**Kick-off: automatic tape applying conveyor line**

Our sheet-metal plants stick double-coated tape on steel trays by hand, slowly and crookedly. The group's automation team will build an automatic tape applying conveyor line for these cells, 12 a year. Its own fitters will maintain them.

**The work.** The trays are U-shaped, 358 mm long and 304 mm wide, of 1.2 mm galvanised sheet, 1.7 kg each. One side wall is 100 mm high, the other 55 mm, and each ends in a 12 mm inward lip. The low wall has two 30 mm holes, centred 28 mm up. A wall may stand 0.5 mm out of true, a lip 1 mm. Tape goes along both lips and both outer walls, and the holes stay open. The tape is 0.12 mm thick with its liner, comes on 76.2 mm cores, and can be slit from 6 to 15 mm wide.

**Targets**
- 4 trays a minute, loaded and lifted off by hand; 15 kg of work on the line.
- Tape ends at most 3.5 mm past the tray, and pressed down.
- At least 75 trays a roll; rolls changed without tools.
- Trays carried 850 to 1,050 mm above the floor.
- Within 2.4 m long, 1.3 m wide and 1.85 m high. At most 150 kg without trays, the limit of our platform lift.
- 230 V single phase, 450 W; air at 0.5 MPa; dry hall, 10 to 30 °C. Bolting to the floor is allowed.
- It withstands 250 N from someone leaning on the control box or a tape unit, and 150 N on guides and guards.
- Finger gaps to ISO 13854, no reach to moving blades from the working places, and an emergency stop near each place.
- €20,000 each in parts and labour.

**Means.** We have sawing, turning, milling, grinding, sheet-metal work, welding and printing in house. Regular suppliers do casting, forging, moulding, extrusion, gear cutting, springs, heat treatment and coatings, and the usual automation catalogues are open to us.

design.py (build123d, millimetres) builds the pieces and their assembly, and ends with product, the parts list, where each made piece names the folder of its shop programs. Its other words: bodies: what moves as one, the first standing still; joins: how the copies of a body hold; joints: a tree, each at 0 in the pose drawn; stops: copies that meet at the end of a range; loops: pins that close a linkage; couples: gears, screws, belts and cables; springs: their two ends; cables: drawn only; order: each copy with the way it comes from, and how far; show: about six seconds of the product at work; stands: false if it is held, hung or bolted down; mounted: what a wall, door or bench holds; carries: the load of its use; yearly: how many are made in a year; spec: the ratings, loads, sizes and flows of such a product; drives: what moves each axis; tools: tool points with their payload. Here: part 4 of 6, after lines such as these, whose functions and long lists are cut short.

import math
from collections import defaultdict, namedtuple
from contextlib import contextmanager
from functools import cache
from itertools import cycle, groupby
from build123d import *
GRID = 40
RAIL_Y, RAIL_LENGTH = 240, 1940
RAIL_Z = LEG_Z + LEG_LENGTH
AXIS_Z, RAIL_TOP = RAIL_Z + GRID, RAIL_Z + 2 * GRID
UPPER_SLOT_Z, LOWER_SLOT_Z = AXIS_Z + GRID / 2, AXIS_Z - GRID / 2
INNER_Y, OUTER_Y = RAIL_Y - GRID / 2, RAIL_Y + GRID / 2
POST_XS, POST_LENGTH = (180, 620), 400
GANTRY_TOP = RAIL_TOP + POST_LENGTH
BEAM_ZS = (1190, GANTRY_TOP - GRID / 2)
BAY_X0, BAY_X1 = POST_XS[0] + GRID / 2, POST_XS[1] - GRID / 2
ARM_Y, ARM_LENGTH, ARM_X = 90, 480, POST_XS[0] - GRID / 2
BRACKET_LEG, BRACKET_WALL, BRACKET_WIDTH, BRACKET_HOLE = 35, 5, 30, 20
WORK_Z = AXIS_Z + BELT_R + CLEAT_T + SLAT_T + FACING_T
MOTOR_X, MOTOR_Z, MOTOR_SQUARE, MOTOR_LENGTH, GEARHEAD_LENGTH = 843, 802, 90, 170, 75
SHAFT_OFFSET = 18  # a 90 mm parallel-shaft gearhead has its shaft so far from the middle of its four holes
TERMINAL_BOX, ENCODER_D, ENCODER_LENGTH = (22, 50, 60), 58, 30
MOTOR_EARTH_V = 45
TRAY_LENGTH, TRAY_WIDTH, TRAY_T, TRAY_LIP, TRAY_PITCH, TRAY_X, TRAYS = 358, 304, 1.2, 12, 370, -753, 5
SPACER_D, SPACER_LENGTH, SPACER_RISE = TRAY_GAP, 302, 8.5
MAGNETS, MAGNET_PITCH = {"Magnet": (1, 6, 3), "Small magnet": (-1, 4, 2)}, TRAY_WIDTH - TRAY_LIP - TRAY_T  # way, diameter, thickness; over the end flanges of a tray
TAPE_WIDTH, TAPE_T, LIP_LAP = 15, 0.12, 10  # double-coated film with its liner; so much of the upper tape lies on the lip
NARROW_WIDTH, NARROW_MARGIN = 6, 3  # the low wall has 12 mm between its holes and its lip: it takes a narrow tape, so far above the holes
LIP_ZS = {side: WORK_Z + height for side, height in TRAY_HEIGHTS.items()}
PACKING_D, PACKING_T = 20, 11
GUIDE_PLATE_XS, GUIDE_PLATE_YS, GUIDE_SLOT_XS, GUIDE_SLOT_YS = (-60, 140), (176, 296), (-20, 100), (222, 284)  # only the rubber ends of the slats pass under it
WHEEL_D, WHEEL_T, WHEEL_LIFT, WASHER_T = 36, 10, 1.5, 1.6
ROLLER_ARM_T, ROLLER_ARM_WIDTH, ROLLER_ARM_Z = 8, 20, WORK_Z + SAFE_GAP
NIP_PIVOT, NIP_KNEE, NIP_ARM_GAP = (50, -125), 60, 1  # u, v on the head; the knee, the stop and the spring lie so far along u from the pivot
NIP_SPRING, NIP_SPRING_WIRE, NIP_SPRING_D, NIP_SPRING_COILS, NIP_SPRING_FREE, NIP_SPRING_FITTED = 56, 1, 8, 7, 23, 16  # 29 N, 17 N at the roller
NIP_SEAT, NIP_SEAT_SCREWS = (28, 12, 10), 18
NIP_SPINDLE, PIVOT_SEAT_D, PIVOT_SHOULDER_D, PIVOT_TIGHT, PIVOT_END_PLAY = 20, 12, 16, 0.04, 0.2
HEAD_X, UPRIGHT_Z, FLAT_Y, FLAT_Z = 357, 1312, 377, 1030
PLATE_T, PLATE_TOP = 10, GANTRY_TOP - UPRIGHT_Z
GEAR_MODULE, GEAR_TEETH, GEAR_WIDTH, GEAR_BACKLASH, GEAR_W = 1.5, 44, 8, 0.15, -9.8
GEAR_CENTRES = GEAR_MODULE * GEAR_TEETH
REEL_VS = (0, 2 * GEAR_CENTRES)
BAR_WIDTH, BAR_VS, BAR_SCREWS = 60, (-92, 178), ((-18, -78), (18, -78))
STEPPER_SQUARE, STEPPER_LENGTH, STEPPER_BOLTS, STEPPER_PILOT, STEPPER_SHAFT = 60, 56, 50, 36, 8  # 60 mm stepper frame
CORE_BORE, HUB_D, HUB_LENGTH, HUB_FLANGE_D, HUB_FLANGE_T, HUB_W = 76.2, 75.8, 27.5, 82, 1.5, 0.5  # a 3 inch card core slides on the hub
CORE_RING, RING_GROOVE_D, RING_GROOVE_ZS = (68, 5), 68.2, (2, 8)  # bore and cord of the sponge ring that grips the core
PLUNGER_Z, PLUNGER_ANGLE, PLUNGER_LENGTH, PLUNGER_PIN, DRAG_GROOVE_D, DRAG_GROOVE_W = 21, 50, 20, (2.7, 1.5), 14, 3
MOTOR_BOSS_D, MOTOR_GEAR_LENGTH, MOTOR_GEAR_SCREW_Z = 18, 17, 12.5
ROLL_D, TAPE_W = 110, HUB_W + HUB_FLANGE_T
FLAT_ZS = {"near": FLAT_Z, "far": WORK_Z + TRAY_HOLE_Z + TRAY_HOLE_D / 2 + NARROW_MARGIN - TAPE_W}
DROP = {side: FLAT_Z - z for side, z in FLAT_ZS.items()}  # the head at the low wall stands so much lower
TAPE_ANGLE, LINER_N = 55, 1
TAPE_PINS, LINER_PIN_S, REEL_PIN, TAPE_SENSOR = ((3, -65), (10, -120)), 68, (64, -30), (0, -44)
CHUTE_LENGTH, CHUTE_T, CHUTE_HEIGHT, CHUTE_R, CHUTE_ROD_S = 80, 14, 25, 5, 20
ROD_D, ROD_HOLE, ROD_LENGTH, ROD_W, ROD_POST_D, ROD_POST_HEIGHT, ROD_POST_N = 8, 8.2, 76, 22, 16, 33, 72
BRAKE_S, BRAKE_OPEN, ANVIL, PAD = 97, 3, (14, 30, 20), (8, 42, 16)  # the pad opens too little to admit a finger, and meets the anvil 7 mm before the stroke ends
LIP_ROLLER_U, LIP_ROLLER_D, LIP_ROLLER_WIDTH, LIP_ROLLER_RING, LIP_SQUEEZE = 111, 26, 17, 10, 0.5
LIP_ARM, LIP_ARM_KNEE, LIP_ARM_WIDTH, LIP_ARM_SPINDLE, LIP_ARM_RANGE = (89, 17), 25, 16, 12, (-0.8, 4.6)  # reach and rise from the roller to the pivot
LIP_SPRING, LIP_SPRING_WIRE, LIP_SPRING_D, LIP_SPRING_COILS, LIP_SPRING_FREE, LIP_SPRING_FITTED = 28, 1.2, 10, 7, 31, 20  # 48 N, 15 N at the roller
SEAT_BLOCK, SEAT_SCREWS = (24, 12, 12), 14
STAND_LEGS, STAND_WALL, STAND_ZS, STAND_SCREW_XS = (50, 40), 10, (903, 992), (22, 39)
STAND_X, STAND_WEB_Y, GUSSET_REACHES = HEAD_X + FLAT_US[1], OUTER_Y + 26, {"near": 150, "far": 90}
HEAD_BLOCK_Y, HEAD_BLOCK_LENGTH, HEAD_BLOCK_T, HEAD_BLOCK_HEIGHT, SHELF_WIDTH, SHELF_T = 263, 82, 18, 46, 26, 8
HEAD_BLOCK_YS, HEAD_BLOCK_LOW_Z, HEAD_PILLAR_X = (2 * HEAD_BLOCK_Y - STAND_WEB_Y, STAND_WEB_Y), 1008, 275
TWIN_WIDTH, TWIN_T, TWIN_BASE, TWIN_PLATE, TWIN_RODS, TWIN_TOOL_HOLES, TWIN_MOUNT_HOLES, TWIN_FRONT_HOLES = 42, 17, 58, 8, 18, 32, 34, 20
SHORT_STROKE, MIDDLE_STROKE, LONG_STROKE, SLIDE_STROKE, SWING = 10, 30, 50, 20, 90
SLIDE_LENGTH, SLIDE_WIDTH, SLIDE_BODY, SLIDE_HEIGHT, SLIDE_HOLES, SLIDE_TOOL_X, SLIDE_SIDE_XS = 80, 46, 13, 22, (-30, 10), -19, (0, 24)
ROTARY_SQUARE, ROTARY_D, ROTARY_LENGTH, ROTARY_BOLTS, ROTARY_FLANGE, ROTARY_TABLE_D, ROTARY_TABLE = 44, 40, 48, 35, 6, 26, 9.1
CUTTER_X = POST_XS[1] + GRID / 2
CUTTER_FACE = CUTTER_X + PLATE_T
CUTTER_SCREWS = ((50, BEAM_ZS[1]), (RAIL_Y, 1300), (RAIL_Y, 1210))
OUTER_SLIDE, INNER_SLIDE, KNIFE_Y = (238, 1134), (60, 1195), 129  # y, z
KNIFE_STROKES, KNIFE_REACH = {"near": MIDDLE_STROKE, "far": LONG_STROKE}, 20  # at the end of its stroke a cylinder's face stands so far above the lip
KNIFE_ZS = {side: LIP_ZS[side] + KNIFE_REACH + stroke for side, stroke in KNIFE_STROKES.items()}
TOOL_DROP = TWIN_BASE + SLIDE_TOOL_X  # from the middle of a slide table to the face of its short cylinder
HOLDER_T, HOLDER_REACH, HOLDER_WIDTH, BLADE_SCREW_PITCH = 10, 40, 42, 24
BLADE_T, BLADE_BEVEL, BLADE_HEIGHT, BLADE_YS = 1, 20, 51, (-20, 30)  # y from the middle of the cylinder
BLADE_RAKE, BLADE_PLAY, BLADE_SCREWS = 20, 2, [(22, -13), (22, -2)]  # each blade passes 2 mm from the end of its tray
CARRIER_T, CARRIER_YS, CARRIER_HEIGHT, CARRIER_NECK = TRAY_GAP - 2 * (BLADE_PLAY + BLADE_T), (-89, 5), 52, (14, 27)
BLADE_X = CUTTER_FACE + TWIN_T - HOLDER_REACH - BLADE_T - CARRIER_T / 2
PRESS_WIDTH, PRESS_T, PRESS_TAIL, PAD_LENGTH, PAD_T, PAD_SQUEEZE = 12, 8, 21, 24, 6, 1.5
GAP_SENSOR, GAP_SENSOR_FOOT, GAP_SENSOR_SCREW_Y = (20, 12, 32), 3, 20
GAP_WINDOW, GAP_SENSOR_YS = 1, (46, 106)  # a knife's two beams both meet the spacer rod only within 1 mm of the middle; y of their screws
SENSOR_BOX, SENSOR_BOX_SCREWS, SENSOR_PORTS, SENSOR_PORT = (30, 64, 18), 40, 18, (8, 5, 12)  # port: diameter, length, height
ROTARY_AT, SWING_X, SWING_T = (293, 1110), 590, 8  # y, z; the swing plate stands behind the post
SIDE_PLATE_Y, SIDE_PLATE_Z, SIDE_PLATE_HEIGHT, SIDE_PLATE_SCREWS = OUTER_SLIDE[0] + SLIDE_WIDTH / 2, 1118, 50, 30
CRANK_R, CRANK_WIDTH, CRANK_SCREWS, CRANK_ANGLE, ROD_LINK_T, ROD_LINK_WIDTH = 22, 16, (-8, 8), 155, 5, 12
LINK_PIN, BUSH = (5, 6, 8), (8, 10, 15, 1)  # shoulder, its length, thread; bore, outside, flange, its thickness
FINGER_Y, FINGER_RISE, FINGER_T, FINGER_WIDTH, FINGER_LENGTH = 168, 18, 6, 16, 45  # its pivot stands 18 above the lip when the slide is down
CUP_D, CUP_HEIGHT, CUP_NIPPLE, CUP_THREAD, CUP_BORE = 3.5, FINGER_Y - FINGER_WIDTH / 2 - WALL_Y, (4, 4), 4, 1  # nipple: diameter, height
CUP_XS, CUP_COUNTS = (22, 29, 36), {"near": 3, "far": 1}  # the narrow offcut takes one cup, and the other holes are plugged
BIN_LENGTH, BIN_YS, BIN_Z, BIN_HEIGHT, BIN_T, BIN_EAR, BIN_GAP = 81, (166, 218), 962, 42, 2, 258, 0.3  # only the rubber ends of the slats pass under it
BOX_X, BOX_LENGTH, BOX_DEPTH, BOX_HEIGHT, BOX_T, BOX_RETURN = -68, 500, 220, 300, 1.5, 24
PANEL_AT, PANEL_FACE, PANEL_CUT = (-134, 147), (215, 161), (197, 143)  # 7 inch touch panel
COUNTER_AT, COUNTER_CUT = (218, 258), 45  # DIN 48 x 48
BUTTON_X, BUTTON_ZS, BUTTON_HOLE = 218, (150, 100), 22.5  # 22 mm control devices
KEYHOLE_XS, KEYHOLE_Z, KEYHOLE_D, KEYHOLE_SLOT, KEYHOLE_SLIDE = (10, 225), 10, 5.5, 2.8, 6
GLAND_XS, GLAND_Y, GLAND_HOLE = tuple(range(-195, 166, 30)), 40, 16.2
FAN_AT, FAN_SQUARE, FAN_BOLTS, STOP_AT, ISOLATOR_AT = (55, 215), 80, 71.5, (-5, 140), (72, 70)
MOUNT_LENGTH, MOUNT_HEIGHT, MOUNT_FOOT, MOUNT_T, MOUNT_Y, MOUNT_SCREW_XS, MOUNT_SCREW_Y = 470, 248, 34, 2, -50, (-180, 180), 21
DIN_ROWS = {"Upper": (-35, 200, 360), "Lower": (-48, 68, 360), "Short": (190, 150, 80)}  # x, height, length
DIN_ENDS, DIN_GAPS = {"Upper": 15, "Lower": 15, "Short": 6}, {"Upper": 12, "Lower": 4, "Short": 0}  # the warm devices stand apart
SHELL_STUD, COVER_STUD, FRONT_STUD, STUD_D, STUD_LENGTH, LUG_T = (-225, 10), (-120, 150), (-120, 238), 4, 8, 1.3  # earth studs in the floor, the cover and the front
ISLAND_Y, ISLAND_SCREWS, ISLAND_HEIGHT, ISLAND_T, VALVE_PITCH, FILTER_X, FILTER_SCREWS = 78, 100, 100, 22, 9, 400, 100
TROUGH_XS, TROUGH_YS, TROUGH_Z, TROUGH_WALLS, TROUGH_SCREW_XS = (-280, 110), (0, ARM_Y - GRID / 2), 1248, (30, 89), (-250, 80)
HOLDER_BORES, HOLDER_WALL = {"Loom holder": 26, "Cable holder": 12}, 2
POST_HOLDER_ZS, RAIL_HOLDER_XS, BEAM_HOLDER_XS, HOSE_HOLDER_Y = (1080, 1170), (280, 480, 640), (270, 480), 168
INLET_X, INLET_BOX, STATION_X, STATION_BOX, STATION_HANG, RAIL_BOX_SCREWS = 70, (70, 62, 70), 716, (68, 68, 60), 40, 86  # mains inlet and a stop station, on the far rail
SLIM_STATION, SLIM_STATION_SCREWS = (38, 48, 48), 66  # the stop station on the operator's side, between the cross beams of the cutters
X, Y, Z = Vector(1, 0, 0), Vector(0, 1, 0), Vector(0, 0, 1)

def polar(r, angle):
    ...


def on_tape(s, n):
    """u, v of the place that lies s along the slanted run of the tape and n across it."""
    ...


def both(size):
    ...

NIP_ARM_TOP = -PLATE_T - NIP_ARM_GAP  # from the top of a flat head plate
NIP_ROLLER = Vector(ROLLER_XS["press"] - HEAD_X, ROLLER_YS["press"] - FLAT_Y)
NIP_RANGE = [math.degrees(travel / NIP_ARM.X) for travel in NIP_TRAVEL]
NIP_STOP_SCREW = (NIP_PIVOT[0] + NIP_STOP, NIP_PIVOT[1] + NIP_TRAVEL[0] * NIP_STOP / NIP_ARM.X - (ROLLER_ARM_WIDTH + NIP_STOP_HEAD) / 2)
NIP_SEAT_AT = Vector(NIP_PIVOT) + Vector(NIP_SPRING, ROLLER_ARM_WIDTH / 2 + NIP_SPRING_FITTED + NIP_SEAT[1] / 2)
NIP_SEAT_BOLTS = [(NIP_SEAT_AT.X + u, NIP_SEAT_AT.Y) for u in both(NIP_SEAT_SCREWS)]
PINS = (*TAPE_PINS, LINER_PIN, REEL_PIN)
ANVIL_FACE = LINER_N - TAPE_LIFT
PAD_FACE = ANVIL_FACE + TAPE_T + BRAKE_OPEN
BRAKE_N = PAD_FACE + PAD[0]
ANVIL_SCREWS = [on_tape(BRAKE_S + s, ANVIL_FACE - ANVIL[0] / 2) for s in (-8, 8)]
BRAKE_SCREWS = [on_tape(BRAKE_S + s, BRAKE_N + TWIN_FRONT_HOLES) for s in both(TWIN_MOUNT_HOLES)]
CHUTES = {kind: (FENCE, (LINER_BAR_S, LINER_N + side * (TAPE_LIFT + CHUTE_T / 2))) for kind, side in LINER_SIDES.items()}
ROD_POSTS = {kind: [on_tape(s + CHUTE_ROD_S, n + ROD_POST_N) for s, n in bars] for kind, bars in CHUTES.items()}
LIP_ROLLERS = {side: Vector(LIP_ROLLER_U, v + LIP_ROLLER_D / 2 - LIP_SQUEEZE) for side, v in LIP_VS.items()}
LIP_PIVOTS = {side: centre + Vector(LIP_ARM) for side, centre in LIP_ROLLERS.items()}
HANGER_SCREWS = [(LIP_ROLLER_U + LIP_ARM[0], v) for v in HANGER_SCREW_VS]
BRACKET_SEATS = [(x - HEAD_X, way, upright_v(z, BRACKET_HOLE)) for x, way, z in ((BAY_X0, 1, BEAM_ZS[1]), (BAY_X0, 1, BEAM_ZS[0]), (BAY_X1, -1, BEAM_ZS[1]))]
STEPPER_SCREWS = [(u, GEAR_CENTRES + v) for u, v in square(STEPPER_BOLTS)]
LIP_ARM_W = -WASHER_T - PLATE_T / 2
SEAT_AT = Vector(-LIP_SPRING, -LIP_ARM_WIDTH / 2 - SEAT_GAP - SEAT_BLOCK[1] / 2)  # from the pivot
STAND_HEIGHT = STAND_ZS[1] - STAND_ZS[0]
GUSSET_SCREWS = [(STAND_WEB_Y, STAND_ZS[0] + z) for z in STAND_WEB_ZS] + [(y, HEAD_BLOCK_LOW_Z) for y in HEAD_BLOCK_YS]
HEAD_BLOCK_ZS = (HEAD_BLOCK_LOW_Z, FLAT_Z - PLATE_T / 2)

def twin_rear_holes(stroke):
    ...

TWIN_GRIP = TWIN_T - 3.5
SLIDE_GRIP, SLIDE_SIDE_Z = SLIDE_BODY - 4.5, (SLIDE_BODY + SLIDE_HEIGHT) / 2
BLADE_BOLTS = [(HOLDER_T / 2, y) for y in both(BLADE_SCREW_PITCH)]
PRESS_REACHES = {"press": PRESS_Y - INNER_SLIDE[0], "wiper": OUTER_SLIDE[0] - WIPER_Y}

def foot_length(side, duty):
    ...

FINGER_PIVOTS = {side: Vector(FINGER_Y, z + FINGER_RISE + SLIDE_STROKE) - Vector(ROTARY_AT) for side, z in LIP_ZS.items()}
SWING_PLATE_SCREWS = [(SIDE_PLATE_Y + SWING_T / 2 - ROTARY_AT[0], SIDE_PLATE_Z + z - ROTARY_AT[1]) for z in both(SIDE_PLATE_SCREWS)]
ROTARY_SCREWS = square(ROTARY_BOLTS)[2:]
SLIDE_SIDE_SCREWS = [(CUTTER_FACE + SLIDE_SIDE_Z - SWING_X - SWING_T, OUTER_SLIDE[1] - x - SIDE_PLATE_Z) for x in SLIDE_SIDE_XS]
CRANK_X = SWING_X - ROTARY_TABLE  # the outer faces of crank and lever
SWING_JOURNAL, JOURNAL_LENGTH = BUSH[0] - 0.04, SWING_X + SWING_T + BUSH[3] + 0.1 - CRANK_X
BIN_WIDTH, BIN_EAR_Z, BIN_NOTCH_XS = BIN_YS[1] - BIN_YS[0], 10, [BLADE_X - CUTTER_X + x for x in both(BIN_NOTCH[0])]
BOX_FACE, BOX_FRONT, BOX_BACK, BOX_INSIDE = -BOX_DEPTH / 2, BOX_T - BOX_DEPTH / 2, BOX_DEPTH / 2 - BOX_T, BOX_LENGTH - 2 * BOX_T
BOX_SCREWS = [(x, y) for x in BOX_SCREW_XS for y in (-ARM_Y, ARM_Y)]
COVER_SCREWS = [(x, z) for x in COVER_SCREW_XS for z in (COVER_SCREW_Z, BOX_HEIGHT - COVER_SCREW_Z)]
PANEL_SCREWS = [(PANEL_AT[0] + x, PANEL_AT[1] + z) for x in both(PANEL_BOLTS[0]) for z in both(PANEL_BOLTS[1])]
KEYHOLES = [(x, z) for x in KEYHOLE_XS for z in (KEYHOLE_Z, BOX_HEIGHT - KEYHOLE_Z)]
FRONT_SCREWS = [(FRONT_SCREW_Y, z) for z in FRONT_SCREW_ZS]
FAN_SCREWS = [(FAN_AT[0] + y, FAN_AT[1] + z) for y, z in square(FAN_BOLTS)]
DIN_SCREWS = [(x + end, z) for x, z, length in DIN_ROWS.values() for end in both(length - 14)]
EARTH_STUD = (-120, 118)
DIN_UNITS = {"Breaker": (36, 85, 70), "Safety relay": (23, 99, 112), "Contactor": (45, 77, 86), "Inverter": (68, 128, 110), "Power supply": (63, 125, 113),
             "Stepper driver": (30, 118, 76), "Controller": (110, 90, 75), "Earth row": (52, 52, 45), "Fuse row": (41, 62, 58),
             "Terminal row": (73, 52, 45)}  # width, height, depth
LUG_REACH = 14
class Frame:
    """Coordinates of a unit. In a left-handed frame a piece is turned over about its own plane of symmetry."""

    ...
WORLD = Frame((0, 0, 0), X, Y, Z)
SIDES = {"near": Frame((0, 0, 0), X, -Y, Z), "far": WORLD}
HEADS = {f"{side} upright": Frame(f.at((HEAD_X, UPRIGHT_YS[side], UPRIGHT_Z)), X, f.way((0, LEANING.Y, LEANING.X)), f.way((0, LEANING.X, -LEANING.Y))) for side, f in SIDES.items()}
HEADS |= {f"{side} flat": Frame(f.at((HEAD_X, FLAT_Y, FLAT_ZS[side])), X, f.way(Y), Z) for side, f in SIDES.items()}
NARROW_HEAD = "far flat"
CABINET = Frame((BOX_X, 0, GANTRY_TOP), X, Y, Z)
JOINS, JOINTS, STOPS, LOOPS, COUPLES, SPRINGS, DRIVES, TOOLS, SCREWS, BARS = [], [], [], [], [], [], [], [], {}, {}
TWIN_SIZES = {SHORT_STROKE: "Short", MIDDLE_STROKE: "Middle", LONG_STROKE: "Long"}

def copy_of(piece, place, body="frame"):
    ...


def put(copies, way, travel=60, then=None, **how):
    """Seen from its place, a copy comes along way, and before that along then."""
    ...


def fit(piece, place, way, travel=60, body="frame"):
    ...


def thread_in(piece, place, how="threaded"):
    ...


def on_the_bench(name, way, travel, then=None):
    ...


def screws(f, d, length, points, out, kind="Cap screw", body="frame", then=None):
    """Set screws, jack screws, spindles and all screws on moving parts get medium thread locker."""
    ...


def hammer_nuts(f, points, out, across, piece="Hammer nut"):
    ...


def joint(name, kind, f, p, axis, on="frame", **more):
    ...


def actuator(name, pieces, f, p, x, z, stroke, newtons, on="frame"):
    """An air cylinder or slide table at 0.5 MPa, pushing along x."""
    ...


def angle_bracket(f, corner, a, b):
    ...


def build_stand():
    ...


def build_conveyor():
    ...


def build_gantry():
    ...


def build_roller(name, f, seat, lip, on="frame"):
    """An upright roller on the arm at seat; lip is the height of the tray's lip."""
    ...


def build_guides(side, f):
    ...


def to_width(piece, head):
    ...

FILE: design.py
def build_head(name, f):
    """All that a head plate carries."""
    along, across, back = polar(1, -TAPE_ANGLE), polar(1, 90 - TAPE_ANGLE), -PLATE_T
    out, kind = f.way(Z), name.split()[1]
    head_plate = fit(f"{kind.capitalize()} head plate", f.lay((0, 0, back), X, Y, PLATE_T), out)
    pins = put([copy_of(to_width("Guide pin", name), f.pose((u, v, 0))) for u, v in PINS], out, 20)
    JOINS.extend([pin, head_plate, "glue"] for pin in pins)
    fit("Tape sensor", f.pose((*TAPE_SENSOR, back), -Z, X), -out, 15)
    for (s, n), post in zip(CHUTES[kind], ROD_POSTS[kind]):
        fit("Rod post", f.pose((*post, 0), Z, across), out, 20)
        screws(f, 5, 20, [(*post, back)], -Z)
        fit("Guide rod", f.pose((*on_tape(s + CHUTE_ROD_S, n + CHUTE_T / 2), ROD_W), across), f.way(across), 95)
        fit("Tape guide bar", f.pose((*on_tape(s, n), TAPE_W), Z, along), f.way(-across), 14)
        screws(f, 4, 6, [(*post, ROD_W + ROD_D / 2 + 6)], Z, "Set screw")
    fit("Anvil", f.pose((*on_tape(BRAKE_S, ANVIL_FACE - ANVIL[0] / 2), 0), Z, across), out, 30)
    screws(f, 4, 20, [(u, v, back) for u, v in ANVIL_SCREWS], -Z)
    brake = f"{name} brake"  # holds the liner on the anvil while the tape is cut, so that neither reel pulls at it
    with on_the_bench(brake, out, 30):
        actuator(brake, ("Short cylinder", "Short cylinder rods"), f, (*on_tape(BRAKE_S, BRAKE_N), 0), -across, Z, BRAKE_OPEN, 78)
        fit("Brake pad", f.pose((*on_tape(BRAKE_S, BRAKE_N), TWIN_T / 2), Z, -across), f.way(-across), 15, brake)
        screws(f, 3, 12, [(*on_tape(BRAKE_S + s, PAD_FACE + 0.4), TWIN_T / 2) for s in both(TWIN_TOOL_HOLES)], -across, "Countersunk screw", brake)
    screws(f, 3, 20, [(u, v, TWIN_GRIP) for u, v in BRAKE_SCREWS], Z)
    stepper, flat_way = f"{name} stepper", polar(1, 180 / GEAR_TEETH)
    with on_the_bench(f"{name} reel bar", -out, 40):
        fit("Reel bar", f.pose((0, 0, 2 * back), Z, y=Y), out)
        centre = Vector(0, GEAR_CENTRES, 2 * back)
        motor = put([copy_of("Stepper", f.pose(centre, Z, Y)), copy_of("Stepper shaft", f.pose(centre, Z, flat_way), stepper)], -out, 35)
        screws(f, 4, 16, [(u, v, back) for u, v in STEPPER_SCREWS], Z, "Countersunk screw")
        pinion = fit("Motor gear", f.pose((0, GEAR_CENTRES, GEAR_W), Z, flat_way), out, 25, stepper)
        screws(f, 4, 5, [Vector(0, GEAR_CENTRES, GEAR_W + MOTOR_GEAR_SCREW_Z) + flat_way * (STEPPER_SHAFT / 2 - 0.5 + 5)], flat_way, "Set screw", stepper)
    screws(f, 6, 20, [(u, v, 2 * back) for u, v in BAR_SCREWS], -Z)
    joint(stepper, "hinge", f, centre, Z)
    DRIVES.append({"joint": stepper, "by": motor, "rated": 0.8, "peak": 1.1, "speed": 630})
    # The stepper turns both sleeves a little faster than the liner comes, and each hub slips on its sleeve at 0.08 N m, 1.5 to 2 N in the web:
    # the upper reel winds up the liner, the lower one holds the tape taut. A roll has 33 m of tape, for 89 trays.
    for v, duty in zip(REEL_VS, ("tape", "liner")):
        sleeve, reel, way = f"{name} {duty} gear", f"{name} {duty} reel", polar(1, PLUNGER_ANGLE)
        wheel = fit("Reel gear", f.pose((0, v, GEAR_W), Z, X), out, 30, sleeve)
        fit("Reel spindle", f.pose((0, v, back)), out, 50)
        with on_the_bench(reel, out, 40):
            hub = fit("Reel hub", f.pose((0, v, HUB_W), Z, way), out, body=reel)
            grip = fit("Core ring", f.pose((0, v, HUB_W + sum(RING_GROOVE_ZS) / 2)), out, 25, reel)
        plunger_end = Vector(0, v, HUB_W + PLUNGER_Z) + way * (DRAG_GROOVE_D / 2 + PLUNGER_PIN[1] + PLUNGER_LENGTH)
        plunger = fit("Spring plunger", f.pose(plunger_end, way), f.way(way), 35, reel)
        roll = fit(to_width(f"{duty.capitalize()} roll", name), f.pose((0, v, TAPE_W)), out, 35, reel)
        JOINS.extend([[grip, hub, "press"], [roll, grip, "clamp"]])
        joint(sleeve, "hinge", f, (0, v, 0), Z)
        joint(reel, "hinge", f, (0, v, 0), Z, sleeve, holds_by=[plunger, wheel])
        COUPLES.append({"follows": sleeve, "drive": stepper, "ratio": -1, "between": [wheel, pinion]})


def build_lip_roller(side, f):
    """A sprung arm under an upright head rolls the tape onto the lip with 15 N, and follows a lip that is 1.2 mm low or 7 mm high."""
    arm, roller, out, pivot, centre = f"{side} lip arm", f"{side} lip roller", f.way(Z), LIP_PIVOTS[side], LIP_ROLLERS[side]
    spring_foot = pivot + Vector(-LIP_SPRING, LIP_ARM_WIDTH / 2, LIP_ARM_W)
    spring_head = spring_foot + Y * LIP_SPRING_FITTED
    with on_the_bench(arm, out, 15, -Z * 150):
        fit("Lip hanger", f.lay(pivot, X, Y, PLATE_T), out)
        seat = fit("Spring seat", f.pose(pivot + SEAT_AT, -Z, y=Y), -out, 15)
        screws(f, 4, 20, [pivot + SEAT_AT + Vector(u, 0, PLATE_T) for u in both(SEAT_SCREWS)], Z)
        fit("Pivot washer", f.pose(pivot, -Z), -out, 10)
        lever = fit("Lip arm", f.lay(pivot + Z * (LIP_ARM_W - PLATE_T / 2), X, Y, PLATE_T), -out, 15, arm)
        fit("Lip arm spindle", f.pose(pivot, -Z), -out, 30)
        spring = fit("Lip spring", f.pose(spring_foot, Y), f.way(Y), 25)
        fit("Strip washer", f.pose(spring_head, Y), f.way(Y), 10)
        bolt, = screws(f, 4, 45, [spring_head + Y], Y)  # not tightened: it sets the length of the spring
        fit("Spindle washer", f.pose(centre, -Z), out, 10, arm)
        put([copy_of("Lip roller bearing", f.pose(centre), arm), copy_of("Lip roller", f.pose(centre + Z), roller)], out, 25)
        screws(f, 6, 30, [centre + Z * (LIP_ROLLER_WIDTH + 2)], Z, "Button screw", arm)
    screws(f, 6, 20, [(u, v, PLATE_T) for u, v in HANGER_SCREWS], Z)
    joint(arm, "hinge", f, pivot, Z * -f.hand, range=list(LIP_ARM_RANGE), holds_by="load")
    joint(roller, "hinge", f, centre, Z * -f.hand, arm)
    STOPS.extend({"joint": arm, "at": angle, "between": [lever, stop]} for angle, stop in zip(LIP_ARM_RANGE, (seat, bolt)))
    SPRINGS.append({"copy": spring, "from": [arm, list(f.at(spring_foot))], "to": ["frame", list(f.at(spring_head))]})


def build_press_roller(side, f):
    """A sprung arm under a flat head rolls the tape onto the wall with 14 N beyond the pull of the web. It follows a wall that stands
    2 mm in, with 11 N, or 5 mm out, with 21 N."""
    arm, pivot, under = f"{side} nip arm", Vector(NIP_PIVOT), -Z * PLATE_T
    spring_foot = pivot + Vector(NIP_SPRING, ROLLER_ARM_WIDTH / 2, NIP_ARM_TOP - ROLLER_ARM_T / 2)
    spring_head = spring_foot + Y * NIP_SPRING_FITTED
    rest, = screws(f, 4, 10, [Vector(NIP_STOP_SCREW) + under], -Z)  # without a tray the arm lies on its head
    with on_the_bench(f"{side} nip spring", -Z, 20):
        fit("Nip seat", f.pose(NIP_SEAT_AT + under, -Z, X), -Z, 15)
        guide, = screws(f, 5, 25, [spring_head + Y * NIP_SEAT[1]], Y)  # it guides the spring, and its tip is the outer stop
        spring = fit("Nip spring", f.pose(spring_foot, Y), f.way(-Y), 25)
    screws(f, 4, 20, [Vector(u, v, -NIP_SEAT[2]) + under for u, v in NIP_SEAT_BOLTS], -Z)
    with on_the_bench(arm, -Z, 65):
        lever = fit("Nip arm", f.lay(pivot + Z * (NIP_ARM_TOP - ROLLER_ARM_T), X, Y, ROLLER_ARM_T), Z, body=arm)
        JOINS.append([fit("Pivot sleeve", f.pose(pivot + under - Z * NIP_SPINDLE), -Z, 15, arm), lever, "press"])
        joint(arm, "hinge", f, pivot, Z * f.hand, range=NIP_RANGE, holds_by="load")
        build_roller(f"{side} press", f, NIP_ROLLER + Z * NIP_ARM_TOP, LIP_ZS[side] - FLAT_ZS[side], arm)
    fit("Nip arm spindle", f.pose(pivot + under, -Z), -Z, 35)
    STOPS.extend({"joint": arm, "at": angle, "between": [lever, stop]} for angle, stop in zip(NIP_RANGE, (rest, guide)))
    SPRINGS.append({"copy": spring, "from": [arm, list(f.at(spring_foot))], "to": ["frame", list(f.at(spring_head))]})


def mount_upright_head(side):
    name, f = f"{side} upright", HEADS[f"{side} upright"]
    with on_the_bench(f"{name} head", Z, 300):
        build_head(name, f)
        build_lip_roller(side, f)
    for u, way, v in BRACKET_SEATS:
        hammer_nuts(WORLD, [f.at((u, v, BRACKET_HOLE))], way * X, Z)
        angle_bracket(f, (u, v, 0), way * X, Z)


def mount_flat_head(side):
    name, f, drop = f"{side} flat", SIDES[side], DROP[side]
    lowered = Frame(-Z * drop, *f.axes)
    stand_screws = [(STAND_X + x, OUTER_Y, UPPER_SLOT_Z) for x in STAND_SCREW_XS]
    hammer_nuts(f, stand_screws, Y, Z)
    hammer_nuts(f, [(HEAD_PILLAR_X, RAIL_Y, RAIL_TOP)], Z, Y)
    fit(f"{side.capitalize()} head pillar", f.pose((HEAD_PILLAR_X, RAIL_Y, RAIL_TOP)), Z, 20)
    with on_the_bench(f"{name} head", f.way(Y), 150):
        build_head(name, HEADS[name])
        build_press_roller(side, HEADS[name])
        fit("Head block", lowered.pose((STAND_X, HEAD_BLOCK_Y, STAND_ZS[1]), Z, X), X, 20)
        fit(f"{side.capitalize()} gusset", lowered.lay((STAND_X - PLATE_T, OUTER_Y, RAIL_TOP), Y, Z, PLATE_T), -Z, 20)
        screws(lowered, 5, 30, [(STAND_X + HEAD_BLOCK_T, y, z) for y in HEAD_BLOCK_YS for z in HEAD_BLOCK_ZS], X)
        fit("Head stand", lowered.lay((STAND_X, OUTER_Y, STAND_ZS[0]), X, Y, STAND_HEIGHT), X, 30)
        screws(lowered, 5, 20, [(STAND_X + STAND_WALL, y, z) for y, z in GUSSET_SCREWS[:2]], X)
    screws(f, 6, 20, [Vector(p) + Y * STAND_WALL for p in stand_screws], Y)
    fit("Spindle washer", lowered.pose((HEAD_PILLAR_X, RAIL_Y, FLAT_Z)), Z, 10)
    screws(lowered, 6, {"near": 95, "far": 65}[side], [(HEAD_PILLAR_X, RAIL_Y, FLAT_Z + WASHER_T)], Z)


def build_suction_finger(side, f):
    """The swing plate with all that it carries. Its coordinates are y, z from the axis of the rotary table, and x."""
    g, slide, pivot = Frame(f.at((0, *ROTARY_AT)), f.way(Y), Z, X), f"{side} outer slide", FINGER_PIVOTS[side]
    swing, rod_link, finger = f"{side} suction swing", f"{side} swing link", f"{side} suction finger"
    throw, flange, crank_back, axis = polar(1, CRANK_ANGLE), Z * (SWING_X + SWING_T), Z * (CRANK_X + SWING_T), Z * -g.hand
    pins, hub, root = [place + throw * CRANK_R + Z * CRANK_X for place in (Vector(), pivot)], pivot + Z * CRANK_X, pivot + Z * (BLADE_X - FINGER_T / 2)
    with on_the_bench(swing, -X, 100):
        carrier = fit(f"{side.capitalize()} swing plate", g.lay(Z * SWING_X, X, Y, SWING_T), X, body=slide)
        JOINS.append([fit("Swing bush", g.pose(pivot + Z * SWING_X), -X, 15, slide), carrier, "press"])
        unit = put([copy_of("Rotary body", g.pose(flange, Z, Y), slide), copy_of("Rotary table", g.pose(flange, Z, throw), swing)], X, 20)
        screws(g, 4, 14, [flange + Vector(y, z, ROTARY_FLANGE) for y, z in ROTARY_SCREWS], Z, body=slide)
        fit("Crank", g.pose(crank_back, -Z, throw), -X, 15, swing)
        screws(g, 3, 14, [throw * r + Z * CRANK_X for r in CRANK_SCREWS], -Z, "Countersunk screw", swing)
        rod = fit("Swing rod", g.pose(hub, Z, X), X, 25, finger)
        block = fit("Suction block", g.lay(root, X, Y, FINGER_T), X, 10, finger)
        JOINS.append([block, rod, "glue"])  # with retaining compound, which seals the joint
        screws(g, 4, 5, [root + Vector(FINGER_LENGTH, 0, FINGER_T / 2)], X, "Set screw", finger)  # plugs the gallery
        mouths = [root + Vector(x, -FINGER_WIDTH / 2, FINGER_T / 2) for x in CUP_XS]
        for mouth in mouths[:CUP_COUNTS[side]]:
            put([copy_of(piece, g.pose(mouth, -Y, Z), finger) for piece in ("Cup nipple", "Suction cup")], -Z, 10)
        for mouth in mouths[CUP_COUNTS[side]:]:
            screws(g, 3, CUP_THREAD, [mouth], -Y, "Set screw", finger)
        fit("Finger lever", g.pose(pivot + crank_back, -Z, throw), -X, 15, finger)
        screws(g, 4, 5, [hub + Z * SWING_T / 2 - throw * (SWING_JOURNAL / 2 + 5)], -throw, "Set screw", finger)
        fit("Push-in fitting", g.pose(hub, -Z), -X, 10, finger)
        fit(f"{side.capitalize()} swing link", g.pose(pins[0] - Z * (LINK_PIN[1] - ROD_LINK_T) / 2, -Z, pivot), -X, 25, rod_link)
        put([copy_of("Link pin", g.pose(pin, -Z), body) for pin, body in zip(pins, (swing, finger))], -X, 20)
    screws(g, 4, 20, [(y, z, SWING_X) for y, z in SWING_PLATE_SCREWS], -Z, "Countersunk screw", slide)
    joint(swing, "hinge", g, crank_back, axis, slide, range=[0, SWING])
    joint(rod_link, "hinge", g, pins[0], axis, swing)
    joint(finger, "hinge", g, hub, axis, slide)
    LOOPS.append({"between": [rod_link, finger], "at": list(g.at(pins[1])), "axis": list(X)})
    DRIVES.append({"joint": swing, "by": unit, "rated": 0.3, "peak": 0.3, "speed": 450})
    TOOLS.append({"on": block, "at": list(g.at(mouths[0] - Y * CUP_HEIGHT)), "payload_kg": 0.01})


def build_cutter(side, f):
    def cylinder(name, x, y, z, stroke, on):
        actuator(name, (f"{TWIN_SIZES[stroke]} cylinder", f"{TWIN_SIZES[stroke]} cylinder rods"), f, (x, y, z), -Z, X, stroke, 78, on)
        screws(f, 3, 20, [(x + TWIN_GRIP, y + e, z + twin_rear_holes(stroke)) for e in both(TWIN_MOUNT_HOLES)], X, body=on)
        return Vector(x + TWIN_T / 2, y, z)

    def tool(name, piece, face, t, x):
        fit(piece, f.pose(face - Z * t, Z, x), -Z, 15, name)
        screws(f, 3, t + 6, [face + Y * e - Z * t for e in both(TWIN_TOOL_HOLES)], -Z, body=name)

    knife, hand = f"{side} knife", side.capitalize()
    hammer_nuts(f, [(CUTTER_X, *CUTTER_SCREWS[0])], X, Z)
    hammer_nuts(f, [(CUTTER_X, y, z) for y, z in CUTTER_SCREWS[1:]], X, Y)
    with on_the_bench(f"{side} cutter", X, 120):
        fit("Cutter plate", f.lay((CUTTER_X, 0, GANTRY_TOP), Y, Z, PLATE_T), X)
        tool(knife, "Main blade holder", cylinder(knife, CUTTER_FACE, KNIFE_Y, KNIFE_ZS[side], KNIFE_STROKES[side], "frame"), HOLDER_T, X)
        blades, flank = Frame(f.at((BLADE_X, KNIFE_Y, KNIFE_ZS[side])), -Z, f.way(Y), X), CARRIER_T / 2 + BLADE_T
        with on_the_bench(knife, -X, 15):
            fit("Blade carrier", blades.lay((0, 0, -CARRIER_T / 2), X, Y, CARRIER_T), X, body=knife)
            for way in (-1, 1):  # the flat faces look outward, toward the trays
                fit("Main blade" if way != blades.hand else "Twin blade", blades.pose((0, 0, way * flank), -way * Z, X), way * X, 10, knife)
            screws(blades, 3, 12, [(x, y, flank) for x, y in BLADE_SCREWS], Z, "Button screw", knife)
            put([copy_of("Blade nut", blades.pose((x, y, -flank), -Z, X), knife) for x, y in BLADE_SCREWS], -X, 8)
        screws(blades, 3, 14, [(x, y, -flank) for x, y in BLADE_BOLTS], -Z, body=knife)
        for place, (y, z), duty, reach in (("inner", INNER_SLIDE, "press", Y), ("outer", OUTER_SLIDE, "wiper", -Y)):
            slide, name = f"{side} {place} slide", f"{side} end {duty}"
            actuator(slide, ("Slide body", "Slide table"), f, (CUTTER_FACE, y, z), -Z, X, SLIDE_STROKE, 113)
            screws(f, 4, 16, [(CUTTER_FACE + SLIDE_GRIP, y, z - x) for x in SLIDE_HOLES], X)
            face = cylinder(name, CUTTER_FACE + SLIDE_HEIGHT, y, z - TOOL_DROP, SHORT_STROKE, slide)
            tool(name, f"End {duty}", face, PRESS_T, reach)
            tip = face + reach * PRESS_REACHES[duty] - Z * PRESS_T
            foot, sole = fit(f"{hand} {duty} foot", f.pose(tip, -Z, X), -Z, 15, name), tip - Z * foot_length(side, duty)
            screws(f, 4, 20, [tip + Z * PRESS_T], Z, body=name)
            seat, out = (sole, -Z) if duty == "press" else (sole + (Z - Y) * PRESS_WIDTH / 2, -Y)
            JOINS.append([fit("Press pad", f.pose(seat, out, X), f.way(out), 8, name), foot, "glue"])
        side_plate = Vector(SWING_X + SWING_T, SIDE_PLATE_Y + SWING_T, SIDE_PLATE_Z)
        fit("Side plate", f.lay(side_plate, X, Z, SWING_T), f.way(Y), 15, slide)
        screws(f, 4, 16, [side_plate + Vector(x, 0, z) for x, z in SLIDE_SIDE_SCREWS], Y, body=slide)
    screws(f, 6, 20, [(CUTTER_FACE, y, z) for y, z in CUTTER_SCREWS], X, "Button screw")
    build_suction_finger(side, f)
    ear = Vector(CUTTER_X, RAIL_Y, BIN_Z + (BIN_EAR_Z + BIN_HEIGHT) / 2)
    hammer_nuts(f, [ear], X, Y)
    fit(f"{side.capitalize()} collecting box", f.pose((CUTTER_X, BIN_YS[0], BIN_Z), Z, X), X, 90)
    screws(f, 6, 12, [ear + X * BIN_T], X, "Button screw")
    island = [Vector(BAY_X1, ISLAND_Y + y, BEAM_ZS[0]) for y in both(ISLAND_SCREWS)]
    hammer_nuts(f, island, -X, Z)
    fit("Valve island", f.pose((BAY_X1, ISLAND_Y, BEAM_ZS[0]), -X, Z), -X, 30)
    screws(f, 6, 16, [p - X * 5 for p in island], -X)


SENSOR_BOX_AT, FRAME_EARTH_AT = Vector(POST_XS[1], 0, BEAM_ZS[0] - GRID / 2), Vector(BOX_X + GLAND_XS[0] + 33, GRID / 2 - ARM_Y, BEAM_ZS[1])


def gap_beams():
    """For the two sensors of a knife: the screw, the beam, and the side of the blades that it is on."""
    for y, way in zip(GAP_SENSOR_YS, (1, -1)):
        seat, aside = SENSOR_BOX_AT + Y * y, BLADE_X + way * (SPACER_D / 2 - GAP_WINDOW) - SENSOR_BOX_AT.X
        yield seat, seat + Vector(aside, way * math.sqrt(GAP_SENSOR_SCREW_Y ** 2 - aside ** 2)), way


def mount_gap_sensors():
    """Each knife has two sensors, swung about their screws until their beams pass 1 mm outside its blades. The belts bring up the next gap: from the
    first beam that meets the spacer rod they creep at 15 mm/s, and they stop, within 0.5 mm, when all four meet it. The knives may fall only then:
    the gap is proved to 1 mm at each knife, and the blades have 2 mm. The motor's encoder counts off the way on to the end presses."""
    for f in SIDES.values():
        for seat, beam, _ in gap_beams():
            hammer_nuts(f, [seat], -Z, X)
            fit("Gap sensor", f.pose(beam, -Z, y=seat - beam), -Z, 20)
            screws(f, 6, 12, [seat - Z * GAP_SENSOR_FOOT], -Z, "Button screw")
    seats = [SENSOR_BOX_AT + Y * y for y in both(SENSOR_BOX_SCREWS)]
    hammer_nuts(WORLD, seats, -Z, X)
    fit("Sensor box", WORLD.pose(SENSOR_BOX_AT, -Z, X), -Z, 20)
    screws(WORLD, 6, 25, [seat - Z * SENSOR_BOX[2] for seat in seats], -Z, "Button screw")


def mount_frame_lug():
    """The earth reaches the frame through the screw and the teeth of its nut, which cut the anodising."""
    hammer_nuts(WORLD, [FRAME_EARTH_AT], Y, Z)
    fit("Packing", WORLD.pose(FRAME_EARTH_AT, Y), Y, 10)
    fit("Frame lug", WORLD.pose(FRAME_EARTH_AT + Y * PACKING_T, Y, -Z), Y, 10)
    screws(WORLD, 6, 20, [FRAME_EARTH_AT + Y * (PACKING_T + LUG_T)], Y, "Button screw")


def mount_on_a_slot(piece, centre, out, up, pitch, button=None):
    """button: how far up and out from the centre a stop station has its mushroom."""
    seats = [centre + out.cross(up) * e for e in both(pitch)]
    hammer_nuts(WORLD, seats, out, up)
    unit = [copy_of(piece, WORLD.pose(centre, out, up))]
    if button:
        unit.append(copy_of(f"{piece} button", WORLD.pose(centre + up * button[0] + out * button[1], up)))
    put(unit, out, 30)
    screws(WORLD, 6, 16, [seat + out * 5 for seat in seats], out)


def mount_on_the_far_rail():
    mount_on_a_slot("Air unit", Vector(FILTER_X, OUTER_Y, LOWER_SLOT_Z), Y, -Z, FILTER_SCREWS)
    mount_on_a_slot("Mains inlet", Vector(INLET_X, OUTER_Y, LOWER_SLOT_Z), Y, Z, RAIL_BOX_SCREWS)
    mount_on_a_slot("Stop station", Vector(STATION_X, OUTER_Y, LOWER_SLOT_Z), Y, Z, RAIL_BOX_SCREWS, (STATION_BOX[0] / 2 - STATION_HANG, STATION_BOX[2] / 2))


SLIM_STATION_AT = Vector(POST_XS[1], -INNER_Y, sum(BEAM_ZS) / 2)

def mount_operators_stop():
    """Its mushroom stands out beside the near post at chest height, 210 mm from the near knife and 520 from the drive pulley."""
    mount_on_a_slot("Slim stop station", SLIM_STATION_AT, Y, -X, SLIM_STATION_SCREWS, (SLIM_STATION[0] / 2, SLIM_STATION[2] / 2))


def mount_cable_ways():
    def holders(piece, bar, points, out, across):
        JOINS.extend([name, BARS[bar], "clamp"] for name in hammer_nuts(WORLD, points, out, across, piece))

    seats = [Vector(x, TROUGH_YS[1], BEAM_ZS[1]) for x in TROUGH_SCREW_XS]
    hammer_nuts(WORLD, seats, -Y, Z)
    fit("Cable trough", WORLD.pose((0, 0, TROUGH_Z), Z, X), -Y, 20)
    screws(WORLD, 6, 12, [p - Y * BOX_T for p in seats], -Y, "Button screw")
    holders("Loom holder", "far post", [(ARM_X, RAIL_Y, z) for z in POST_HOLDER_ZS], -X, Y)
    holders("Loom holder", "far rail", [(x, RAIL_Y, RAIL_Z) for x in RAIL_HOLDER_XS], -Z, Y)
    holders("Loom holder", "top", [(x, 0, GANTRY_TOP - GRID) for x in BEAM_HOLDER_XS], -Z, Y)
    holders("Loom holder", (POST_XS[1], BEAM_ZS[0]), [(POST_XS[1], y, BEAM_ZS[0] - GRID / 2) for y in (-HOSE_HOLDER_Y, HOSE_HOLDER_Y)], -Z, X)
    holders("Cable holder", (POST_XS[0], BEAM_ZS[0]), [(POST_XS[0], -ARM_Y, BEAM_ZS[0] + GRID / 2)], Z, X)
    holders("Cable holder", "near post", [(ARM_X, -RAIL_Y, z) for z in POST_HOLDER_ZS], -X, Y)


DIN_LAYOUT = {"Upper": ("Safety relay", "Contactor", "Power supply", *["Stepper driver"] * len(HEADS)),
              "Lower": ("Breaker", "Earth row", "Fuse row", "Terminal row", "Controller"), "Short": ("Inverter",)}
DIN_PLACES = {}


def build_control_box():
    f, mount = CABINET, Frame(CABINET.at((0, MOUNT_Y, BOX_T)), X, Z, Y)

    def clinch_nuts(g, points, out, sheet):
        JOINS.extend([nut, sheet, "press"] for nut in put([copy_of("Clinch nut", g.pose(p, out)) for p in points], g.way(out), 5))

    def earth_stud(outside, inward, sheet, then=None):
        JOINS.append([fit("Earth stud", f.pose(outside, inward), -inward, 12), sheet, "press"])
        for piece, height in (("Earth lug", BOX_T), ("Earth nut", BOX_T + LUG_T)):
            put([copy_of(piece, f.pose(outside + inward * height, inward, -X))], inward, GRID, then)

    hammer_nuts(f, [(x, y, 0) for x, y in BOX_SCREWS], Z, Y)
    with on_the_bench("control box", Z, 30):
        shell = fit("Box shell", f.pose((0, 0, 0), Z, X), Z)
        clinch_nuts(f, [(x, BOX_BACK - BOX_T, z) for x, z in COVER_SCREWS], -Y, shell)
        right = fit("Box end", f.lay((BOX_INSIDE / 2, 0, 0), Y, Z, BOX_T), X, 20)
        with on_the_bench("fan end", -X, 20):
            left = fit("Box fan end", f.lay((-BOX_LENGTH / 2, 0, 0), Y, Z, BOX_T), -X)
            clinch_nuts(f, [(-BOX_INSIDE / 2, y, z) for y, z in FRONT_SCREWS], X, left)
        JOINS.extend([[right, shell, "weld"], [left, shell, "weld"]])  # TIG corner seams, ground flush
        earth_stud(Vector(SHELL_STUD), Z, shell, Y * BOX_DEPTH)
    screws(f, 6, 12, [(x, y, BOX_T) for x, y in BOX_SCREWS], Z, "Button screw", then=Y * (BOX_DEPTH + GRID))
    put([copy_of("Cable gland", f.pose((x, GLAND_Y, 0), -Z, X)) for x in GLAND_XS], -Z, 12)
    put([copy_of("Gland nut", f.pose((x, GLAND_Y, BOX_T), Z, X)) for x in GLAND_XS], Z, GRID, Y * BOX_DEPTH / 2)
    with on_the_bench("mounting plate", Z, BOX_RETURN, Y * BOX_DEPTH):
        sheet = fit("Mounting plate", f.pose((0, MOUNT_Y, BOX_T), Z, X), Z)
        clinch_nuts(mount, [(x, z, -MOUNT_T) for x, z in DIN_SCREWS + [EARTH_STUD]], -Z, sheet)
        clinch_nuts(mount, [(x, MOUNT_T, MOUNT_SCREW_Y) for x in MOUNT_SCREW_XS], Y, sheet)
        rails = {row: fit(f"{row} DIN rail", mount.pose((x, z, 0), Z, X), Y, 15) for row, (x, z, _) in DIN_ROWS.items()}
        fit("Earth lug", mount.pose((*EARTH_STUD, 0), Z, -X), Y, 15)
        screws(mount, 4, 8, [(x, z, 1) for x, z in DIN_SCREWS] + [(*EARTH_STUD, LUG_T)], Z, "Button screw")
    screws(f, 4, 8, [(x, MOUNT_Y + MOUNT_SCREW_Y, 0) for x in MOUNT_SCREW_XS], -Z, "Button screw")
    for row, (x, z, length) in DIN_ROWS.items():
        x += DIN_ENDS[row] - length / 2
        for piece in DIN_LAYOUT[row]:
            width = DIN_UNITS[piece][0]
            unit = fit(piece, mount.pose((x + width / 2, z, 0), Z, X), Y, BOX_DEPTH)
            JOINS.append([unit, rails[row], "clamp"])
            DIN_PLACES[unit] = Vector(x + width / 2, MOUNT_Y, z + BOX_T)
            x += width + DIN_GAPS[row]
    for piece, (y, z) in (("Emergency stop", STOP_AT), ("Main switch", ISOLATOR_AT)):
        JOINS.append([fit(piece, f.pose((-BOX_LENGTH / 2, y, z), -X, Y), -X, 50), left, "clamp"])
    fit("Fan", f.pose((-BOX_INSIDE / 2, *FAN_AT), X, Y), Y, 110)
    screws(f, 4, 12, [(-BOX_LENGTH / 2, y, z) for y, z in FAN_SCREWS], -X, "Button screw")
    with on_the_bench("front", -X, KEYHOLE_SLIDE, -Y * 90):
        front = fit("Box front", f.pose((0, 0, 0), Z, X), -Y)
        JOINS.extend([stud, front, "press"] for stud in put([copy_of("Keyhole stud", f.pose((x, BOX_FACE, z), Y)) for x, z in KEYHOLES], -Y, 10))
        earth_stud(Vector(FRONT_STUD[0], BOX_FACE, FRONT_STUD[1]), Y, front)
        fit("Touch panel", f.pose((PANEL_AT[0], BOX_FACE, PANEL_AT[1]), -Y, X), -Y)
        screws(f, 3, 6, [(x, BOX_FRONT, z) for x, z in PANEL_SCREWS], Y, "Button screw")
        for piece, (x, z) in (("Counter", COUNTER_AT), *[("Push button", (BUTTON_X, z)) for z in BUTTON_ZS]):
            JOINS.append([fit(piece, f.pose((x, BOX_FACE, z), -Y, X), -Y), front, "clamp"])
    screws(f, 4, 8, [(-BOX_LENGTH / 2 - BOX_T, y, z) for y, z in FRONT_SCREWS], -X, "Button screw")
    with on_the_bench("cover", Y, 20):
        cover = fit("Box cover", f.lay((0, BOX_DEPTH / 2, 0), X, Z, BOX_T), Y)
        earth_stud(Vector(COVER_STUD[0], BOX_DEPTH / 2, COVER_STUD[1]), -Y, cover)
    screws(f, 4, 8, [(x, BOX_DEPTH / 2, z) for x, z in COVER_SCREWS], Y, "Button screw")


def load_work():
    ahead = []
    for k in reversed(range(TRAYS)):
        gap = Vector(TRAY_X + (k - 0.5) * TRAY_PITCH, 0, WORK_Z + SPACER_RISE)
        with on_the_bench(f"tray {k + 1}", -X, RAIL_LENGTH + TRAY_LENGTH):
            rod = fit("Spacer rod", WORLD.pose(gap, X, Y), Z, body="feed")
            strong, weak = (put([copy_of(piece, WORLD.pose(gap + Vector(way * SPACER_D / 2, y, 0), -way * X), "feed") for y in both(MAGNET_PITCH)], way * X, 10)
                            for piece, (way, _, _) in MAGNETS.items())
            tray = fit("Tray", WORLD.pose((TRAY_X + k * TRAY_PITCH, 0, WORK_Z), Z, X), X, 20, "feed")
        JOINS.extend([name, rod, "glue"] for name in strong + weak)
        JOINS.extend([name, tray, "magnet"] for name in strong + ahead)
        ahead = weak
    # The rubber facings carry the trays by friction. The lip rollers hold down the one that is being taped, so that even alone it grips
    # with (16.7 + 2 x 15) N x 0.6 = 28 N, against 16 N of tape and rollers.
    joint("feed", "slide", WORLD, (0, 0, WORK_Z), X, range=[0, RAIL_LENGTH], lifts_off=True, comes_out=True)
    for name, f in HEADS.items():
        side, kind = name.split()
        lead = f"{side.capitalize()} lip tape" if kind == "upright" else to_width("Wall tape", name)
        thread_in(lead, f.lay((0, 0, TAPE_W), X, Y, NARROW_WIDTH if name == NARROW_HEAD else TAPE_WIDTH))


def build():
    build_stand()
    build_conveyor()
    for side, f in SIDES.items():
        build_guides(side, f)
    build_gantry()
    mount_gap_sensors()
    mount_frame_lug()
    mount_on_the_far_rail()
    mount_operators_stop()
    mount_cable_ways()
    for side, f in SIDES.items():
        build_cutter(side, f)
        mount_upright_head(side)
        mount_flat_head(side)
    build_control_box()
    load_work()


build()

# ---------------------------------------------------------------- cables and hoses

# Supply rails
#   230 V 6 A    inlet on the far rail -> earth row -> main switch -> breaker; all in sheathed cable of 1.5 mm2, in lanes of their own
#   earth        inlet -> earth row; from a terminal of its own each to inverter, power supply, mounting plate, box, cover, front and frame;
#                from the inverter through the motor cable to the motor and its plate
#   200 V 1.6 A  breaker -> contactor -> inverter -> conveyor motor (0.7 A); its brake (0.1 A) is fed from the contactor through the inverter's relay
#   24 V 10 A    breaker -> power supply -> fuse row, in 1.5 mm2
#   24 V fused   F1 2 A controller, touch panel, counter and encoder; F2 1 A terminal row, for the sensors and the islands' bus; F3 0.5 A fan;
#                F4 2 A safety relay, and through its contacts the contactor's coil, the dump valve and the solenoids of both islands;
#                F5 5 A through the contactor's other poles to the stepper drivers, in 0.75 mm2
#   air 0.5 MPa  air unit with its dump valve -> far valve island -> near valve island
# Drivers and inputs
#   four steppers (2 A): a driver each, on a pulse axis of the controller; four-core cables
#   motor encoder: to the controller's counter; the controller sets the inverter's speed
#   sixteen air actuators: a 5/2 valve each; its two hoses and the lead of its two switches to the island are drawn as one line
#   valve islands: a cable each to the terminal row, with the bus, its 24 V, and the solenoids' 24 V from the safety relay
#   tape sensors of the upright heads: to the islands' inputs; those of the flat heads, and the photocell in the side guide: to the terminal row
#   four gap sensors: plugged into the sensor box, and from there in one cable to the controller's own interrupt inputs, which answer in 1 ms
#   two outfeed photocells, under the finished tray: to the controller; the belts and knives wait until one of the two sees nothing, which shows that it has been lifted off, and the start button is pressed
#   emergency stop at the loading end of the box, stop stations on the near post and the far rail: in series, two channels to the safety relay. Its contacts
#   drop the contactor, so that the conveyor's brake closes, and the dump valve and solenoids; it resets only if the contactor and the valve's spool report back
#   touch panel, counter, start and stop buttons: to the controller, each lead with a keyed plug and a loop of slack behind the front
CABLES, BEND, HOSE, EARTH = [], 3.25, "#a9bccd plastic", "#9ab520 plastic"
MAINS_D, MOTOR_CABLE_D, POWER_D, SIGNAL_D, EARTH_D, FRAME_EARTH_D = 7, 8, 5, 3.5, 3, 4
OVER_THE_PLATE, LOOP_WIDTH = MOUNT_HEIGHT + 24, 34


def route(d, corners, f=WORLD, finish="black rubber", loop=None):
    """A cable along straight runs, bent to BEND diameters at each corner. loop: the body, place and way to which it goes on in a free bow."""
    corners = [f.at(p) for p in corners]
    ways = [(b - a).normalized() for a, b in zip(corners, corners[1:])]
    stations = [(corners[0], ways[0])]
    for corner, before, after in zip(corners[1:], ways, ways[1:]):
        lead = BEND * d * math.tan(math.radians(before.get_angle(after) / 2))
        stations += [(corner - before * lead, before), (corner + after * lead, after)] * (lead > 0.5)
    stations.append((corners[-1], ways[-1]))
    through = [["frame", list(p), list(way)] for (p, way), following in zip(stations, stations[1:] + [None]) if not following or (following[0] - p).length > 1]
    if loop:
        body, end, way = loop[0], f.at(loop[1]), f.way(loop[2])
        through += [[body, list(p), list(way)] for p in (end - way * (end - corners[-1]).dot(way), end)]
    CABLES.append({"d": d, "finish": finish, "through": through})


def runs(start, *moves):
    """Corners from a start; each move gives the coordinates that change."""
    corners = [Vector(start)]
    for move in moves:
        corners.append(Vector(*[move.get(axis, old) for axis, old in zip("xyz", corners[-1])]))
    return corners


def to(**coordinates):
    return coordinates


def lane(loom, y, z):
    """The corners of a cable that keeps its place in a loom; y and z are taken from the middle of the loom where it runs along the trough."""
    ways = [(b - a).normalized() for a, b in zip(loom, loom[1:])]
    offset, corners = Vector(0, y, z), []
    for corner, before, after in zip(loom, [ways[0], *ways], [*ways, ways[-1]]):
        offset -= before * offset.dot(before + after) / before.dot(before + after)
        corners.append(corner + offset)
    return corners


def terminal(unit, x=0, row=1):
    """A terminal on the upper (1) or lower (-1) step of a device on the rails, in the box's coordinates."""
    _, height, depth = DIN_UNITS[unit.rsplit("-", 1)[0]]
    return DIN_PLACES[unit] + Vector(x, depth - 14, row * (height / 2 - 7))


BREAKER, RELAY, CONTACTOR, INVERTER, SUPPLY, PLC, EARTHS, FUSES, TERMINALS = (f"{name}-1" for name in DIN_UNITS if name != "Stepper driver")
MOTOR_TERMINALS = Vector(MOTOR_X - MOTOR_SQUARE / 2 - TERMINAL_BOX[0], OUTER_Y - GEARHEAD_LENGTH - TERMINAL_BOX[2], MOTOR_Z - SHAFT_OFFSET)


def wire_the_box():
    """Sheathed cables of two to four cores. Each leaves its terminal toward the cover, and crosses the box in a lane in front of the devices."""
    lanes, mains_lanes = cycle(range(68, 89, 4)), cycle((96, 103))

    def lay(d, start, *moves):
        route(d, runs(start, *moves), CABINET, "black rubber" if d == MAINS_D else "grey rubber")

    def wire(d, a, b, *rest):
        lay(d, a, to(y=next(mains_lanes if d == MAINS_D else lanes)), to(x=b.X, z=b.Z), to(y=b.Y), *rest)

    inside = 40 - BOX_LENGTH / 2
    for z, end in ((4, terminal(EARTHS, -21)), (-4, terminal(BREAKER, 14, -1))):
        lay(MAINS_D, (inside, ISOLATOR_AT[0], ISOLATOR_AT[1] + z), to(x=end.X), to(y=end.Y + 16, z=end.Z), to(y=end.Y))
    stop = terminal(RELAY, -8, -1)
    lay(SIGNAL_D, (inside, *STOP_AT), to(x=inside + 14), to(y=next(lanes)), to(x=stop.X, z=stop.Z + 5), to(y=stop.Y))
    for d, pairs in ((MAINS_D, (((BREAKER, -9), (CONTACTOR, -14)), ((BREAKER, 9), (SUPPLY, -20)), ((CONTACTOR, 0), (INVERTER, -20)))),
                     (POWER_D, (((SUPPLY, 20, -1), (FUSES, 16)), ((FUSES, 8), (CONTACTOR, 16, -1)))),
                     (SIGNAL_D, (((FUSES, -16, -1), (PLC, -48, -1)), ((FUSES, -8, -1), (TERMINALS, -10, -1)), ((FUSES, 0), (RELAY, 8, -1)), ((RELAY, 6), (CONTACTOR, -18, -1)),
                                 ((RELAY, 0), (TERMINALS, 0)), ((RELAY, -6), (PLC, -50)), ((PLC, 30, -1), (INVERTER, -24, -1)), ((PLC, -40), (TERMINALS, 16))))):
        for a, b in pairs:
            wire(d, terminal(*a), terminal(*b))
    for k in range(1, len(HEADS) + 1):
        wire(POWER_D, terminal(CONTACTOR, 5 * k - 14, -1), terminal(f"Stepper driver-{k}", 0, 1))
        wire(SIGNAL_D, terminal(PLC, 6 * k - 6), terminal(f"Stepper driver-{k}", 9, -1))
    fan_lead = Vector(25 - BOX_INSIDE / 2, FAN_AT[0] + 30, FAN_AT[1] + 30)
    lay(SIGNAL_D, terminal(FUSES, -8), to(y=fan_lead.Y), to(x=fan_lead.X + 25, z=fan_lead.Z), to(x=fan_lead.X))
    leads = [(terminal(PLC, -30), Vector(PANEL_AT[0] + PANEL_CUT[0] / 2, BOX_FACE + 22, PANEL_AT[1]), -1, 45),
             (terminal(PLC, 36), Vector(COUNTER_AT[0] - COUNTER_CUT / 2, BOX_FACE + 36, COUNTER_AT[1]), 1, 60)]
    leads += [(terminal(PLC, 44 + 6 * k), Vector(BUTTON_X - BUTTON_HOLE / 2, BOX_FACE + 28 - 8 * k, z), 1, 50 - 10 * k) for k, z in enumerate(BUTTON_ZS)]
    for k, (start, end, way, low) in enumerate(leads):  # over the plate, down in a loop, and up to the device
        down, up = (end.X - way * reach for reach in (LOOP_WIDTH + 26 - 4 * k, 16))
        wire(SIGNAL_D, start, Vector(down, end.Y, OVER_THE_PLATE), to(z=low), to(x=up), to(z=end.Z), to(x=end.X))


def through_a_gland(start, gland, dx=0, dy=0):
    """From a terminal in the box to the mouth of a gland below it."""
    x, y = GLAND_XS[gland] + dx, GLAND_Y + dy
    inside = runs(start, to(y=y)) if start.Y < y else runs((start.X, y, start.Z - 7), to(z=start.Z - 24))  # a deep device is wired from below
    return [CABINET.at(p) for p in inside + runs((x, y, 22), to(z=-32))]


def lay_earth_wires():
    def lay(f, start, *moves):
        route(EARTH_D, runs(start, *moves), f, EARTH)

    for x, y, end in ((21, 92, terminal(INVERTER, 24, -1)), (16, 66, terminal(SUPPLY, -20, -1))):
        lay(CABINET, terminal(EARTHS, x), to(y=y), to(x=end.X, z=end.Z), to(y=end.Y))
    lay(CABINET, terminal(EARTHS, 5), to(y=4), to(x=EARTH_STUD[0] - LUG_REACH, z=EARTH_STUD[1] + BOX_T), to(y=MOUNT_Y + LUG_T))
    lay(CABINET, terminal(EARTHS, 5, -1), to(y=SHELL_STUD[1]), to(z=20), to(x=SHELL_STUD[0] - LUG_REACH), to(z=BOX_T + LUG_T))
    lay(CABINET, terminal(EARTHS, 10), to(y=50), to(z=240), to(x=COVER_STUD[0] - LUG_REACH, y=78), to(z=COVER_STUD[1]), to(y=BOX_BACK - LUG_T))  # slack to lay the cover aside
    lug_x = FRONT_STUD[0] - LUG_REACH
    lay(CABINET, terminal(EARTHS, -3), to(y=94), to(x=lug_x + LOOP_WIDTH, z=OVER_THE_PLATE), to(y=MOUNT_Y - 14), to(z=40), to(x=lug_x), to(z=FRONT_STUD[1]), to(y=BOX_FRONT + LUG_T))
    lug, down = FRAME_EARTH_AT + Vector(0, PACKING_T + LUG_T / 2, -LUG_REACH - 6), through_a_gland(terminal(EARTHS, -10), 0, 2.5)
    route(FRAME_EARTH_D, down[:-1] + runs(down[-1] - Z * 24, to(x=lug.X, y=lug.Y), to(z=lug.Z)), finish=EARTH)
    lay(WORLD, MOTOR_TERMINALS + Vector(10, 18, TERMINAL_BOX[1] / 2), to(z=MOTOR_Z + MOTOR_EARTH_V - 12), to(y=RAIL_Y - 8), to(x=MOTOR_X + LUG_REACH - 28, z=MOTOR_Z + MOTOR_EARTH_V),
        to(y=OUTER_Y - LUG_T))


ISLAND_X, ISLAND_ZS, ISLAND_SIDE = BAY_X1 - ISLAND_T / 2, [BEAM_ZS[0] + z for z in both(ISLAND_HEIGHT)], ISLAND_Y + ISLAND_SCREWS / 2 - 7
LOOM_OFF, LEAD_OFF = (bore / 2 + HOLDER_WALL + 0.1 for bore in HOLDER_BORES.values())  # from a profile to the middle of a holder
LOOM_Z, OUTSIDE_Y = TROUGH_Z + 15, GUIDE_PLATE_YS[1] + 18
FAR_LOOM = runs((TROUGH_XS[0], 54, LOOM_Z), to(x=ARM_X - LOOM_OFF), to(y=RAIL_Y), to(z=1045), to(y=OUTSIDE_Y, z=985), to(z=RAIL_Z - LOOM_OFF), to(x=230, y=RAIL_Y), to(x=STATION_X))
TOP_LOOM = runs((TROUGH_XS[0], 28, LOOM_Z), to(x=TROUGH_XS[1] + 10), to(x=BAY_X0 + 20, y=0, z=GANTRY_TOP - GRID - LOOM_OFF), to(x=ISLAND_X))
